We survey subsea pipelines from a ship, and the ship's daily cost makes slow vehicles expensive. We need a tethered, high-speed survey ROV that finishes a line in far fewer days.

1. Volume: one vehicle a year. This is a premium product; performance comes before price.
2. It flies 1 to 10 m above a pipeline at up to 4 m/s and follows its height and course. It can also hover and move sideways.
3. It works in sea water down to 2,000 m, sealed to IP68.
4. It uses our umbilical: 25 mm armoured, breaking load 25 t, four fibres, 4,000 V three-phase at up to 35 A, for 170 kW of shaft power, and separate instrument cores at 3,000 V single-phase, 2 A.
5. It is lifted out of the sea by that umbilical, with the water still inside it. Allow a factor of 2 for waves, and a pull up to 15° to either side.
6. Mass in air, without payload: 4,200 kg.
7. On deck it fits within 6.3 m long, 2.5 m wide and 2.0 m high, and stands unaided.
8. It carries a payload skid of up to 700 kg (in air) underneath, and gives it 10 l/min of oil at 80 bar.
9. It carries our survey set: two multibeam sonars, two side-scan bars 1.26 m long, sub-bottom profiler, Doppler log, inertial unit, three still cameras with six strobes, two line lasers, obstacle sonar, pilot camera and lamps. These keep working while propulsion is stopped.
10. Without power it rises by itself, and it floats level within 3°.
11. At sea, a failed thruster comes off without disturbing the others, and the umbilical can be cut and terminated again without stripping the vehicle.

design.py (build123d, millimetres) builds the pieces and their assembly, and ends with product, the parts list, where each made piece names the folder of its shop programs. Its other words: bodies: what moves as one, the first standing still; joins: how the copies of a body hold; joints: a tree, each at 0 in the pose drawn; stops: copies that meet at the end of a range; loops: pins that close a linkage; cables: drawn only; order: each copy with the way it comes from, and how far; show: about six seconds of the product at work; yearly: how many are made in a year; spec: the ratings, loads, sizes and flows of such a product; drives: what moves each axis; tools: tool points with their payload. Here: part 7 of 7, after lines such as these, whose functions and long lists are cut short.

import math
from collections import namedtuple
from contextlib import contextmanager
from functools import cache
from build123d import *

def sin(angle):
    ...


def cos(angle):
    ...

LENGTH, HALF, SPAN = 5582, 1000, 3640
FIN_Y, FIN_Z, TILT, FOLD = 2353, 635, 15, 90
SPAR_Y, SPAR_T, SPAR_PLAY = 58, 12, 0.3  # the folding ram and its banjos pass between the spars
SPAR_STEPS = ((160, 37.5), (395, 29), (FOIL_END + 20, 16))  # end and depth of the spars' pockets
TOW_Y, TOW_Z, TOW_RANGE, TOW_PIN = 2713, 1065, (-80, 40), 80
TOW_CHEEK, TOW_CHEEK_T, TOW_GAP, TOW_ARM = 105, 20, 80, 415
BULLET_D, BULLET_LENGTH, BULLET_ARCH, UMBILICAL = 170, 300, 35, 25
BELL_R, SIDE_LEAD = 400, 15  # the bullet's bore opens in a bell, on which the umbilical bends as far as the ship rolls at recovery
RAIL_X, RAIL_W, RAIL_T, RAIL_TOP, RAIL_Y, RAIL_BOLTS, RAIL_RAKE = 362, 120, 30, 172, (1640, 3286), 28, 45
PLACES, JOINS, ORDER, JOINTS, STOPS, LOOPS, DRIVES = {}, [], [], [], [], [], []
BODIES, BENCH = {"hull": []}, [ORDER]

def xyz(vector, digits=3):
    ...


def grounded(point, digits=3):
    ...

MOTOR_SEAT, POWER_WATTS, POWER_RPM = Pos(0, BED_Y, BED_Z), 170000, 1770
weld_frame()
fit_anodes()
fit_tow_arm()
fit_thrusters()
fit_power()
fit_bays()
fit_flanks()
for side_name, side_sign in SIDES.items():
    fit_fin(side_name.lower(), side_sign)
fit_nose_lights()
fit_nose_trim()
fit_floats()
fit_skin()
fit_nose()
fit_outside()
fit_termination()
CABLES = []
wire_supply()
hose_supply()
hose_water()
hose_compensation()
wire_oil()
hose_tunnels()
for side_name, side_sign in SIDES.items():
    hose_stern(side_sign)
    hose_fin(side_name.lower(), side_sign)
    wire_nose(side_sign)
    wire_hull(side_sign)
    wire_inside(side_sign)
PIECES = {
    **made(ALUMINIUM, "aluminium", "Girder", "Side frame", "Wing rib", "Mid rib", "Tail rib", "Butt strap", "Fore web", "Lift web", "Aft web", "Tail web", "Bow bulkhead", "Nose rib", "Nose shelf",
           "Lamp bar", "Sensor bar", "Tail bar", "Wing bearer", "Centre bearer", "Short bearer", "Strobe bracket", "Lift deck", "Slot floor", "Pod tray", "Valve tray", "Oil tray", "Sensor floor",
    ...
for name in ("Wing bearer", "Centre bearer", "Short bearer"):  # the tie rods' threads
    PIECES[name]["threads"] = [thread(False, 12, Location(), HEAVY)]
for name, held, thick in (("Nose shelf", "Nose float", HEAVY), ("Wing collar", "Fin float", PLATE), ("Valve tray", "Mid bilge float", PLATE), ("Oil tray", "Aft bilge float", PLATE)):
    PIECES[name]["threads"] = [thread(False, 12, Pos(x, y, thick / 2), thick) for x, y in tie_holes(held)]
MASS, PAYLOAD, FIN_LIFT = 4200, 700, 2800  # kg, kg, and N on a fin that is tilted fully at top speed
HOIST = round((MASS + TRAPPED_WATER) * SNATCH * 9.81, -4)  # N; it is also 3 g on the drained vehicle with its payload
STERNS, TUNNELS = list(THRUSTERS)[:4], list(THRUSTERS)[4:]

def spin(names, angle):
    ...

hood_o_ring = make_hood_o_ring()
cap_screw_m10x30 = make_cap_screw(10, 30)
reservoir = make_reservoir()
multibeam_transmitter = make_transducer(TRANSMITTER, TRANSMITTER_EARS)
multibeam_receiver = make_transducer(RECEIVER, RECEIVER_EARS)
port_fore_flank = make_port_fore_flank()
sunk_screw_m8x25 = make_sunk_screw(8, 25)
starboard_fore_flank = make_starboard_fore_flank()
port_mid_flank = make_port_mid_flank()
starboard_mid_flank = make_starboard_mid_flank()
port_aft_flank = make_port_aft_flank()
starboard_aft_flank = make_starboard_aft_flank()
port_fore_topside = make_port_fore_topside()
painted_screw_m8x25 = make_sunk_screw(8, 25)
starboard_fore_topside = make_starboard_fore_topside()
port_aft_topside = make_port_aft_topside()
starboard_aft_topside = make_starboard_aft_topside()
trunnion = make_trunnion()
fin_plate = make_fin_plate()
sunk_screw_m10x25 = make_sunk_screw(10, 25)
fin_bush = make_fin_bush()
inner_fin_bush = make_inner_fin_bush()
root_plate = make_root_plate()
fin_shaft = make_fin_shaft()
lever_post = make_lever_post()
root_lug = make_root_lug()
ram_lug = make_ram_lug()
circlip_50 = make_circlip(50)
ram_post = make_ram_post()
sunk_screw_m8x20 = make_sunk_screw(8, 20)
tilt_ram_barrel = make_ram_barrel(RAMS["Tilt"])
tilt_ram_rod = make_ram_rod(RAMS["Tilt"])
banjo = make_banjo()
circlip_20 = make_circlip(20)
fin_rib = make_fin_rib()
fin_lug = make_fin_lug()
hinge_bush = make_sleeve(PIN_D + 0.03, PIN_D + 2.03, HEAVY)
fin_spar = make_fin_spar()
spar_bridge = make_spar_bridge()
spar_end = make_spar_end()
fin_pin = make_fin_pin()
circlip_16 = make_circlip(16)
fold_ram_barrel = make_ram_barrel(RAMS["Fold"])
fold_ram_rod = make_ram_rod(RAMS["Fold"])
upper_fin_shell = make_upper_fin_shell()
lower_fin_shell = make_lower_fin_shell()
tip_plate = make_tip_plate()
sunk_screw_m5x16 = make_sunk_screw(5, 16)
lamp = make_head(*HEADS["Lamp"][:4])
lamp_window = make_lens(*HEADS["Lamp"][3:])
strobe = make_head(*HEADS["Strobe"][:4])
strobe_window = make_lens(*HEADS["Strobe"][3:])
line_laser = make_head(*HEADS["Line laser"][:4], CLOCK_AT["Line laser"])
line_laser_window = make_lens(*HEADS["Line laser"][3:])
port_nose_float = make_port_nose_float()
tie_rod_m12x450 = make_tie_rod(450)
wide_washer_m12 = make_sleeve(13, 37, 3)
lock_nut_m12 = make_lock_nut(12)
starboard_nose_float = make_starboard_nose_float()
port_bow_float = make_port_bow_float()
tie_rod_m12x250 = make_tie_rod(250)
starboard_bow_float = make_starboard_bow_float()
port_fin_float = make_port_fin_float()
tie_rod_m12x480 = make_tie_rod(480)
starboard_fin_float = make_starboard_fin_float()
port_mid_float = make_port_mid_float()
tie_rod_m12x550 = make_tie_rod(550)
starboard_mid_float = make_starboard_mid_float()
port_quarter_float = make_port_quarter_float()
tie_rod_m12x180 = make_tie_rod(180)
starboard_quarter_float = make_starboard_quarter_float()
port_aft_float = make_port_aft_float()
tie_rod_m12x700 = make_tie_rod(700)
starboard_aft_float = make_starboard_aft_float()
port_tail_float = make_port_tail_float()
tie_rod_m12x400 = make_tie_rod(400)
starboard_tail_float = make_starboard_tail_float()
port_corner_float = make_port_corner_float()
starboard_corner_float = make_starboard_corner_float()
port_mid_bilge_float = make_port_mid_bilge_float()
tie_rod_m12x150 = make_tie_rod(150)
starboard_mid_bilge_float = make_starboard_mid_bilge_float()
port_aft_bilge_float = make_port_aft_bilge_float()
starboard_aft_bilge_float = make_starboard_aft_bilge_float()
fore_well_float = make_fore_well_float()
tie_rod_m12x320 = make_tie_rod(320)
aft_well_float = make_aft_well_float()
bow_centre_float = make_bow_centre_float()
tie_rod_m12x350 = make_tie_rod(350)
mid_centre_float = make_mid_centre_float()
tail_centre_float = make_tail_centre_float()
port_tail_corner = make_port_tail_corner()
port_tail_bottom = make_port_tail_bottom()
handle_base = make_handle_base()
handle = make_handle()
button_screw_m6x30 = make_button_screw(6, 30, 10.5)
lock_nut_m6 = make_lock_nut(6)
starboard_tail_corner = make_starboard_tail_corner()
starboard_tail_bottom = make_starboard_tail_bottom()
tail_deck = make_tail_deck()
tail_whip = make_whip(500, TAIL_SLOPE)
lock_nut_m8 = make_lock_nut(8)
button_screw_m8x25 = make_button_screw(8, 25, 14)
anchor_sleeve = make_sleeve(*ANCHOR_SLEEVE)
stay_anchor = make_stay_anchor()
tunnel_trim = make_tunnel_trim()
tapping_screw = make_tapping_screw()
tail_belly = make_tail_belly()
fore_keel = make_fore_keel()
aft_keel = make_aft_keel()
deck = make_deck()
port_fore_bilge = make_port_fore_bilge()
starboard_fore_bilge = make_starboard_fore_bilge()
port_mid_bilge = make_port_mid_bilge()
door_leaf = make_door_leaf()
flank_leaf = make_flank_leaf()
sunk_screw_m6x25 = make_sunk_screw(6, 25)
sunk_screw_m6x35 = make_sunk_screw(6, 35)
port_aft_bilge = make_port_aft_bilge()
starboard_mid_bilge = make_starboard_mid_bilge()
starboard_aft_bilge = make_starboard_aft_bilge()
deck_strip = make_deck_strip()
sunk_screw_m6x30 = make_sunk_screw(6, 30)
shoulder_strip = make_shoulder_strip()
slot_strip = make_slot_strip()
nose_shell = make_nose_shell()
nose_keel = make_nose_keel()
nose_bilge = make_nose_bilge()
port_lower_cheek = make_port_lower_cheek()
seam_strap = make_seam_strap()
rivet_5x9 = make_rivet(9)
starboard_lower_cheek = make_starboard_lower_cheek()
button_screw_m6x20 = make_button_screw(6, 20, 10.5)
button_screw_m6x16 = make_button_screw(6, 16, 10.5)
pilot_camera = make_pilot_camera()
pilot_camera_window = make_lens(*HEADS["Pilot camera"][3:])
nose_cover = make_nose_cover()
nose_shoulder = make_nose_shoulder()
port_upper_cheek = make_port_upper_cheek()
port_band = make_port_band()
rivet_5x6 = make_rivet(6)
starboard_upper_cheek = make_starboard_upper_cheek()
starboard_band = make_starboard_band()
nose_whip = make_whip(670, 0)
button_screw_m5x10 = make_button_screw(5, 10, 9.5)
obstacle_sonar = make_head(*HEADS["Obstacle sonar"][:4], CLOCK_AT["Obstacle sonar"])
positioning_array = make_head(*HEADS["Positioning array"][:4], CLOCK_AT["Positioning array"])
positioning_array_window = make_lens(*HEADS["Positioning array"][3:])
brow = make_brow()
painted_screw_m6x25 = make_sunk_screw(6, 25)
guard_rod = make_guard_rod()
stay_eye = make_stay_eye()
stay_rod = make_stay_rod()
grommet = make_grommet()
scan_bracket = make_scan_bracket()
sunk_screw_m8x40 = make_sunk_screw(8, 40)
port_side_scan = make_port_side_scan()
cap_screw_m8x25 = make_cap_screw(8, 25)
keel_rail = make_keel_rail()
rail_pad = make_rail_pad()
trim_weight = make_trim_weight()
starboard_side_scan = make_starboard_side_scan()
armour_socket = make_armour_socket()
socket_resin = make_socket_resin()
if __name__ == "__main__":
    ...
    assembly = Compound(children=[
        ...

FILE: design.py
        *[place * hood_o_ring for place in PLACES["Hood O-ring"]],  # Hood O-ring
        *[place * cap_screw_m10x30 for place in PLACES["Cap screw M10x30"]],  # Cap screw M10x30
        *[place * reservoir for place in PLACES["Reservoir"]],  # Reservoir
        *[place * multibeam_transmitter for place in PLACES["Multibeam transmitter"]],  # Multibeam transmitter
        *[place * multibeam_receiver for place in PLACES["Multibeam receiver"]],  # Multibeam receiver
        *[place * port_fore_flank for place in PLACES["Port fore flank"]],  # Port fore flank
        *[place * sunk_screw_m8x25 for place in PLACES["Sunk screw M8x25"]],  # Sunk screw M8x25
        *[place * starboard_fore_flank for place in PLACES["Starboard fore flank"]],  # Starboard fore flank
        *[place * port_mid_flank for place in PLACES["Port mid flank"]],  # Port mid flank
        *[place * starboard_mid_flank for place in PLACES["Starboard mid flank"]],  # Starboard mid flank
        *[place * port_aft_flank for place in PLACES["Port aft flank"]],  # Port aft flank
        *[place * starboard_aft_flank for place in PLACES["Starboard aft flank"]],  # Starboard aft flank
        *[place * port_fore_topside for place in PLACES["Port fore topside"]],  # Port fore topside
        *[place * painted_screw_m8x25 for place in PLACES["Painted screw M8x25"]],  # Painted screw M8x25
        *[place * starboard_fore_topside for place in PLACES["Starboard fore topside"]],  # Starboard fore topside
        *[place * port_aft_topside for place in PLACES["Port aft topside"]],  # Port aft topside
        *[place * starboard_aft_topside for place in PLACES["Starboard aft topside"]],  # Starboard aft topside

        *[place * trunnion for place in PLACES["Trunnion"]],  # Trunnion
        *[place * fin_plate for place in PLACES["Fin plate"]],  # Fin plate
        *[place * sunk_screw_m10x25 for place in PLACES["Sunk screw M10x25"]],  # Sunk screw M10x25
        *[place * fin_bush for place in PLACES["Fin bush"]],  # Fin bush
        *[place * inner_fin_bush for place in PLACES["Inner fin bush"]],  # Inner fin bush
        *[place * root_plate for place in PLACES["Root plate"]],  # Root plate
        *[place * fin_shaft for place in PLACES["Fin shaft"]],  # Fin shaft
        *[place * lever_post for place in PLACES["Lever post"]],  # Lever post
        *[place * root_lug for place in PLACES["Root lug"]],  # Root lug
        *[place * ram_lug for place in PLACES["Ram lug"]],  # Ram lug
        *[place * circlip_50 for place in PLACES["Circlip 50"]],  # Circlip 50
        *[place * ram_post for place in PLACES["Ram post"]],  # Ram post
        *[place * sunk_screw_m8x20 for place in PLACES["Sunk screw M8x20"]],  # Sunk screw M8x20
        *[place * tilt_ram_barrel for place in PLACES["Tilt ram barrel"]],  # Tilt ram barrel
        *[place * tilt_ram_rod for place in PLACES["Tilt ram rod"]],  # Tilt ram rod
        *[place * banjo for place in PLACES["Banjo"]],  # Banjo
        *[place * circlip_20 for place in PLACES["Circlip 20"]],  # Circlip 20
        *[place * fin_rib for place in PLACES["Fin rib"]],  # Fin rib
        *[place * fin_lug for place in PLACES["Fin lug"]],  # Fin lug
        *[place * hinge_bush for place in PLACES["Hinge bush"]],  # Hinge bush
        *[place * fin_spar for place in PLACES["Fin spar"]],  # Fin spar
        *[place * spar_bridge for place in PLACES["Spar bridge"]],  # Spar bridge
        *[place * spar_end for place in PLACES["Spar end"]],  # Spar end
        *[place * fin_pin for place in PLACES["Fin pin"]],  # Fin pin
        *[place * circlip_16 for place in PLACES["Circlip 16"]],  # Circlip 16
        *[place * fold_ram_barrel for place in PLACES["Fold ram barrel"]],  # Fold ram barrel
        *[place * fold_ram_rod for place in PLACES["Fold ram rod"]],  # Fold ram rod
        *[place * upper_fin_shell for place in PLACES["Upper fin shell"]],  # Upper fin shell
        *[place * lower_fin_shell for place in PLACES["Lower fin shell"]],  # Lower fin shell
        *[place * tip_plate for place in PLACES["Tip plate"]],  # Tip plate
        *[place * sunk_screw_m5x16 for place in PLACES["Sunk screw M5x16"]],  # Sunk screw M5x16
        *[place * lamp for place in PLACES["Lamp"]],  # Lamp
        *[place * lamp_window for place in PLACES["Lamp window"]],  # Lamp window
        *[place * strobe for place in PLACES["Strobe"]],  # Strobe
        *[place * strobe_window for place in PLACES["Strobe window"]],  # Strobe window
        *[place * line_laser for place in PLACES["Line laser"]],  # Line laser
        *[place * line_laser_window for place in PLACES["Line laser window"]],  # Line laser window
        *[place * port_nose_float for place in PLACES["Port nose float"]],  # Port nose float
        *[place * tie_rod_m12x450 for place in PLACES["Tie rod M12x450"]],  # Tie rod M12x450
        *[place * wide_washer_m12 for place in PLACES["Wide washer M12"]],  # Wide washer M12
        *[place * lock_nut_m12 for place in PLACES["Lock nut M12"]],  # Lock nut M12
        *[place * starboard_nose_float for place in PLACES["Starboard nose float"]],  # Starboard nose float
        *[place * port_bow_float for place in PLACES["Port bow float"]],  # Port bow float
        *[place * tie_rod_m12x250 for place in PLACES["Tie rod M12x250"]],  # Tie rod M12x250
        *[place * starboard_bow_float for place in PLACES["Starboard bow float"]],  # Starboard bow float
        *[place * port_fin_float for place in PLACES["Port fin float"]],  # Port fin float
        *[place * tie_rod_m12x480 for place in PLACES["Tie rod M12x480"]],  # Tie rod M12x480
        *[place * starboard_fin_float for place in PLACES["Starboard fin float"]],  # Starboard fin float
        *[place * port_mid_float for place in PLACES["Port mid float"]],  # Port mid float
        *[place * tie_rod_m12x550 for place in PLACES["Tie rod M12x550"]],  # Tie rod M12x550
        *[place * starboard_mid_float for place in PLACES["Starboard mid float"]],  # Starboard mid float
        *[place * port_quarter_float for place in PLACES["Port quarter float"]],  # Port quarter float
        *[place * tie_rod_m12x180 for place in PLACES["Tie rod M12x180"]],  # Tie rod M12x180
        *[place * starboard_quarter_float for place in PLACES["Starboard quarter float"]],  # Starboard quarter float
        *[place * port_aft_float for place in PLACES["Port aft float"]],  # Port aft float
        *[place * tie_rod_m12x700 for place in PLACES["Tie rod M12x700"]],  # Tie rod M12x700
        *[place * starboard_aft_float for place in PLACES["Starboard aft float"]],  # Starboard aft float
        *[place * port_tail_float for place in PLACES["Port tail float"]],  # Port tail float
        *[place * tie_rod_m12x400 for place in PLACES["Tie rod M12x400"]],  # Tie rod M12x400
        *[place * starboard_tail_float for place in PLACES["Starboard tail float"]],  # Starboard tail float
        *[place * port_corner_float for place in PLACES["Port corner float"]],  # Port corner float
        *[place * starboard_corner_float for place in PLACES["Starboard corner float"]],  # Starboard corner float
        *[place * port_mid_bilge_float for place in PLACES["Port mid bilge float"]],  # Port mid bilge float
        *[place * tie_rod_m12x150 for place in PLACES["Tie rod M12x150"]],  # Tie rod M12x150
        *[place * starboard_mid_bilge_float for place in PLACES["Starboard mid bilge float"]],  # Starboard mid bilge float
        *[place * port_aft_bilge_float for place in PLACES["Port aft bilge float"]],  # Port aft bilge float
        *[place * starboard_aft_bilge_float for place in PLACES["Starboard aft bilge float"]],  # Starboard aft bilge float
        *[place * fore_well_float for place in PLACES["Fore well float"]],  # Fore well float
        *[place * tie_rod_m12x320 for place in PLACES["Tie rod M12x320"]],  # Tie rod M12x320
        *[place * aft_well_float for place in PLACES["Aft well float"]],  # Aft well float
        *[place * bow_centre_float for place in PLACES["Bow centre float"]],  # Bow centre float
        *[place * tie_rod_m12x350 for place in PLACES["Tie rod M12x350"]],  # Tie rod M12x350
        *[place * mid_centre_float for place in PLACES["Mid centre float"]],  # Mid centre float
        *[place * tail_centre_float for place in PLACES["Tail centre float"]],  # Tail centre float
        *[place * port_tail_corner for place in PLACES["Port tail corner"]],  # Port tail corner
        *[place * port_tail_bottom for place in PLACES["Port tail bottom"]],  # Port tail bottom
        *[place * handle_base for place in PLACES["Handle base"]],  # Handle base
        *[place * handle for place in PLACES["Handle"]],  # Handle
        *[place * button_screw_m6x30 for place in PLACES["Button screw M6x30"]],  # Button screw M6x30
        *[place * lock_nut_m6 for place in PLACES["Lock nut M6"]],  # Lock nut M6
        *[place * starboard_tail_corner for place in PLACES["Starboard tail corner"]],  # Starboard tail corner
        *[place * starboard_tail_bottom for place in PLACES["Starboard tail bottom"]],  # Starboard tail bottom
        *[place * tail_deck for place in PLACES["Tail deck"]],  # Tail deck
        *[place * tail_whip for place in PLACES["Tail whip"]],  # Tail whip
        *[place * lock_nut_m8 for place in PLACES["Lock nut M8"]],  # Lock nut M8
        *[place * button_screw_m8x25 for place in PLACES["Button screw M8x25"]],  # Button screw M8x25
        *[place * anchor_sleeve for place in PLACES["Anchor sleeve"]],  # Anchor sleeve
        *[place * stay_anchor for place in PLACES["Stay anchor"]],  # Stay anchor
        *[place * tunnel_trim for place in PLACES["Tunnel trim"]],  # Tunnel trim
        *[place * tapping_screw for place in PLACES["Tapping screw"]],  # Tapping screw
        *[place * tail_belly for place in PLACES["Tail belly"]],  # Tail belly
        *[place * fore_keel for place in PLACES["Fore keel"]],  # Fore keel
        *[place * aft_keel for place in PLACES["Aft keel"]],  # Aft keel
        *[place * deck for place in PLACES["Deck"]],  # Deck
        *[place * port_fore_bilge for place in PLACES["Port fore bilge"]],  # Port fore bilge
        *[place * starboard_fore_bilge for place in PLACES["Starboard fore bilge"]],  # Starboard fore bilge
        *[place * port_mid_bilge for place in PLACES["Port mid bilge"]],  # Port mid bilge
        *[place * door_leaf for place in PLACES["Door leaf"]],  # Door leaf
        *[place * flank_leaf for place in PLACES["Flank leaf"]],  # Flank leaf
        *[place * sunk_screw_m6x25 for place in PLACES["Sunk screw M6x25"]],  # Sunk screw M6x25
        *[place * sunk_screw_m6x35 for place in PLACES["Sunk screw M6x35"]],  # Sunk screw M6x35
        *[place * port_aft_bilge for place in PLACES["Port aft bilge"]],  # Port aft bilge
        *[place * starboard_mid_bilge for place in PLACES["Starboard mid bilge"]],  # Starboard mid bilge
        *[place * starboard_aft_bilge for place in PLACES["Starboard aft bilge"]],  # Starboard aft bilge
        *[place * deck_strip for place in PLACES["Deck strip"]],  # Deck strip
        *[place * sunk_screw_m6x30 for place in PLACES["Sunk screw M6x30"]],  # Sunk screw M6x30
        *[place * shoulder_strip for place in PLACES["Shoulder strip"]],  # Shoulder strip
        *[place * slot_strip for place in PLACES["Slot strip"]],  # Slot strip
        *[place * nose_shell for place in PLACES["Nose shell"]],  # Nose shell
        *[place * nose_keel for place in PLACES["Nose keel"]],  # Nose keel
        *[place * nose_bilge for place in PLACES["Nose bilge"]],  # Nose bilge
        *[place * port_lower_cheek for place in PLACES["Port lower cheek"]],  # Port lower cheek
        *[place * seam_strap for place in PLACES["Seam strap"]],  # Seam strap
        *[place * rivet_5x9 for place in PLACES["Rivet 5x9"]],  # Rivet 5x9
        *[place * starboard_lower_cheek for place in PLACES["Starboard lower cheek"]],  # Starboard lower cheek
        *[place * button_screw_m6x20 for place in PLACES["Button screw M6x20"]],  # Button screw M6x20
        *[place * button_screw_m6x16 for place in PLACES["Button screw M6x16"]],  # Button screw M6x16
        *[place * pilot_camera for place in PLACES["Pilot camera"]],  # Pilot camera
        *[place * pilot_camera_window for place in PLACES["Pilot camera window"]],  # Pilot camera window
        *[place * nose_cover for place in PLACES["Nose cover"]],  # Nose cover
        *[place * nose_shoulder for place in PLACES["Nose shoulder"]],  # Nose shoulder
        *[place * port_upper_cheek for place in PLACES["Port upper cheek"]],  # Port upper cheek
        *[place * port_band for place in PLACES["Port band"]],  # Port band
        *[place * rivet_5x6 for place in PLACES["Rivet 5x6"]],  # Rivet 5x6
        *[place * starboard_upper_cheek for place in PLACES["Starboard upper cheek"]],  # Starboard upper cheek
        *[place * starboard_band for place in PLACES["Starboard band"]],  # Starboard band
        *[place * nose_whip for place in PLACES["Nose whip"]],  # Nose whip
        *[place * button_screw_m5x10 for place in PLACES["Button screw M5x10"]],  # Button screw M5x10
        *[place * obstacle_sonar for place in PLACES["Obstacle sonar"]],  # Obstacle sonar
        *[place * positioning_array for place in PLACES["Positioning array"]],  # Positioning array
        *[place * positioning_array_window for place in PLACES["Positioning array window"]],  # Positioning array window
        *[place * brow for place in PLACES["Brow"]],  # Brow
        *[place * painted_screw_m6x25 for place in PLACES["Painted screw M6x25"]],  # Painted screw M6x25
        *[place * guard_rod for place in PLACES["Guard rod"]],  # Guard rod
        *[place * stay_eye for place in PLACES["Stay eye"]],  # Stay eye
        *[place * stay_rod for place in PLACES["Stay rod"]],  # Stay rod
        *[place * grommet for place in PLACES["Grommet"]],  # Grommet
        *[place * scan_bracket for place in PLACES["Scan bracket"]],  # Scan bracket
        *[place * sunk_screw_m8x40 for place in PLACES["Sunk screw M8x40"]],  # Sunk screw M8x40
        *[place * port_side_scan for place in PLACES["Port side scan"]],  # Port side scan
        *[place * cap_screw_m8x25 for place in PLACES["Cap screw M8x25"]],  # Cap screw M8x25
        *[place * keel_rail for place in PLACES["Keel rail"]],  # Keel rail
        *[place * rail_pad for place in PLACES["Rail pad"]],  # Rail pad
        *[place * trim_weight for place in PLACES["Trim weight"]],  # Trim weight
        *[place * starboard_side_scan for place in PLACES["Starboard side scan"]],  # Starboard side scan
        *[place * armour_socket for place in PLACES["Armour socket"]],  # Armour socket
        *[place * socket_resin for place in PLACES["Socket resin"]],  # Socket resin
    ])

product = {
    "name": "Survey ROV",
    "yearly": 1,
    "pieces": PIECES,
    "bodies": BODIES,
    "joins": JOINS,
    "joints": JOINTS,
    "loops": LOOPS,
    "stops": STOPS,
    "drives": DRIVES,
    # With hoses, cables and 150 kg of trim lead the vehicle weighs 4.53 t and displaces 20 kg more, so that it rises when dead; it floats within a degree of level, its centre of buoyancy 140 over that of mass, and both under the tow pin.
    "tools": [{"on": "Keel rail-1", "at": grounded((0, TOW_Y, RAIL_TOP - RAIL_T)), "payload_kg": PAYLOAD}],
    # Supply rails and what hangs on them. The umbilical has two sets of cores, each with its own contactor and insulation monitor on the ship:
    #   4000 V three-phase, 35 A (70 A for 10 s): through the junction box to the 170 kW motor (32 A), which starts against the open unloading valve.
    #     The stop button is on the ship, and opens this rail's contactor alone; without telemetry the valves spring to their centres and the pumps unload.
    #   3000 V single-phase, 2 A: through the junction box to the transformer, so that pods, lamps and sensors work while the motor stands.
    #   Earth: the earth core ends in the junction box's oil, and two sealed leads bond the frame; the ship watches their continuity. Each pod's chassis has its own earth screw.
    #   230 V, one secondary for each pod, fused at 8 A (6.2 A): to its supply, and through its lamp switch, which fuses and parts each of its three lamps (1.1 A) alone.
    #   Two fibres go from the junction box to each pod's multiplexer, whose data pairs leave in the leads of the pod's eight outlets.
    #     The seven 24 V outlets have the same 16 contacts: four for power, eight for two Ethernet links, two for RS-485, one for the trigger and one for the time pulse.
    #     So a swapped plug does no harm, and none of them fits the 230 V inlet or the lamps' outlet.
    #   24 V, 25 A in each pod: by two single cores of 2.5 mm2 in ETFE, and through the pod board's six fused switches, to the lamps' dimmers (0.3 A); the strobes and lasers, and by a lead of its own the bilge camera (4 A);
    #     the nose's camera, array and sonar (1.2 A); the multibeam, and by a lead of their own the keel's three sensors (7 A); the side scan (1.3 A); and the valve pack (7.8 A at most).
    #   Valve board, on RS-485: two 0.8 A outputs a valve, one lead a coil; two more for the pumps;
    #     inputs for the tilt ram's stroke sensor and the oil's pressure; it passes 24 V and the bus on to the reservoir's level, temperature and water sensors and the level sensors of two compensators.
    #     Both packs have the same board: the port one works the unloading valve and the tool pump's standby coil and reads the pressure, the starboard one sets the main pump's pressure.
    #   Oil, 230 bar, up to 400 l/min: main pump, safety block (relief at 250 bar), pressure filter, both manifolds, return filter, cooler, pump.
    #     The controller keeps the pump's pressure 10 bar over what the fastest thruster or a moving ram needs, so nine thrusters that share the flow lose about 40 kW.
    #     The worst case, one at full speed and eight throttled, is 130 kW: with 300 l/min of sea water pumped through it, the cooler holds the oil 37 K over the sea.
    #     Each thruster motor has two hoses (70 l/min) and a drain to the reservoirs, each pump a case drain of its own (0.1 bar at 20 l/min), each ram two hoses.
    #     Port pack: port stern pair, aft tunnel, port lift, port fin, a spare. Starboard pack: the rest.
    #   Hose ends, tees and moulded splices, the clamps that hold each run to the frame, and the slack at the fins' hinges are not drawn
    "cables": CABLES,
    "order": ORDER,
    "show": [{"move": {"port fold": FOLD, "starboard fold": FOLD, "pump drive": 360}, "seconds": 1.2},
             {"move": {"port fold": 0, "starboard fold": 0, **spin(TUNNELS, 360)}, "seconds": 1.5},
             {"light": True, "seconds": 0.3},
             {"move": {"port tilt": TILT, "starboard tilt": TILT, "tow": -45, **spin(STERNS, 360)}, "seconds": 1.5, "steady": True},
             {"move": {"port tilt": -TILT, "starboard tilt": -TILT, "tow": -70, **spin(STERNS, 720)}, "seconds": 1.5, "steady": True}],
    "spec": {"size": [SPAN, None, None], "grams": 1000 * MASS, "volts": 4000, "watts": POWER_WATTS, "ip": 68,
             "loads": [{"on": "Bullet-1", "newtons": HOIST, "way": [0, 0, 1], "at": grounded((0, TOW_Y, TOW_Z + TOW_ARM + BULLET_LENGTH / 2))},  # lifted from the sea by its umbilical
                       {"on": "Bullet-1", "newtons": HOIST, "way": xyz((sin(SIDE_LEAD), 0, cos(SIDE_LEAD))), "at": grounded((0, TOW_Y, TOW_Z + TOW_ARM + BULLET_LENGTH / 2))},
                       {"on": "Fin spar-1", "newtons": FIN_LIFT / 2, "way": [0, 0, 1], "at": grounded((HALF + SPAR_STEPS[1][0], FIN_Y - SPAR_Y, FIN_Z))},
                       {"on": "Fin spar-2", "newtons": FIN_LIFT / 2, "way": [0, 0, 1], "at": grounded((HALF + SPAR_STEPS[1][0], FIN_Y + SPAR_Y, FIN_Z))}]},
}
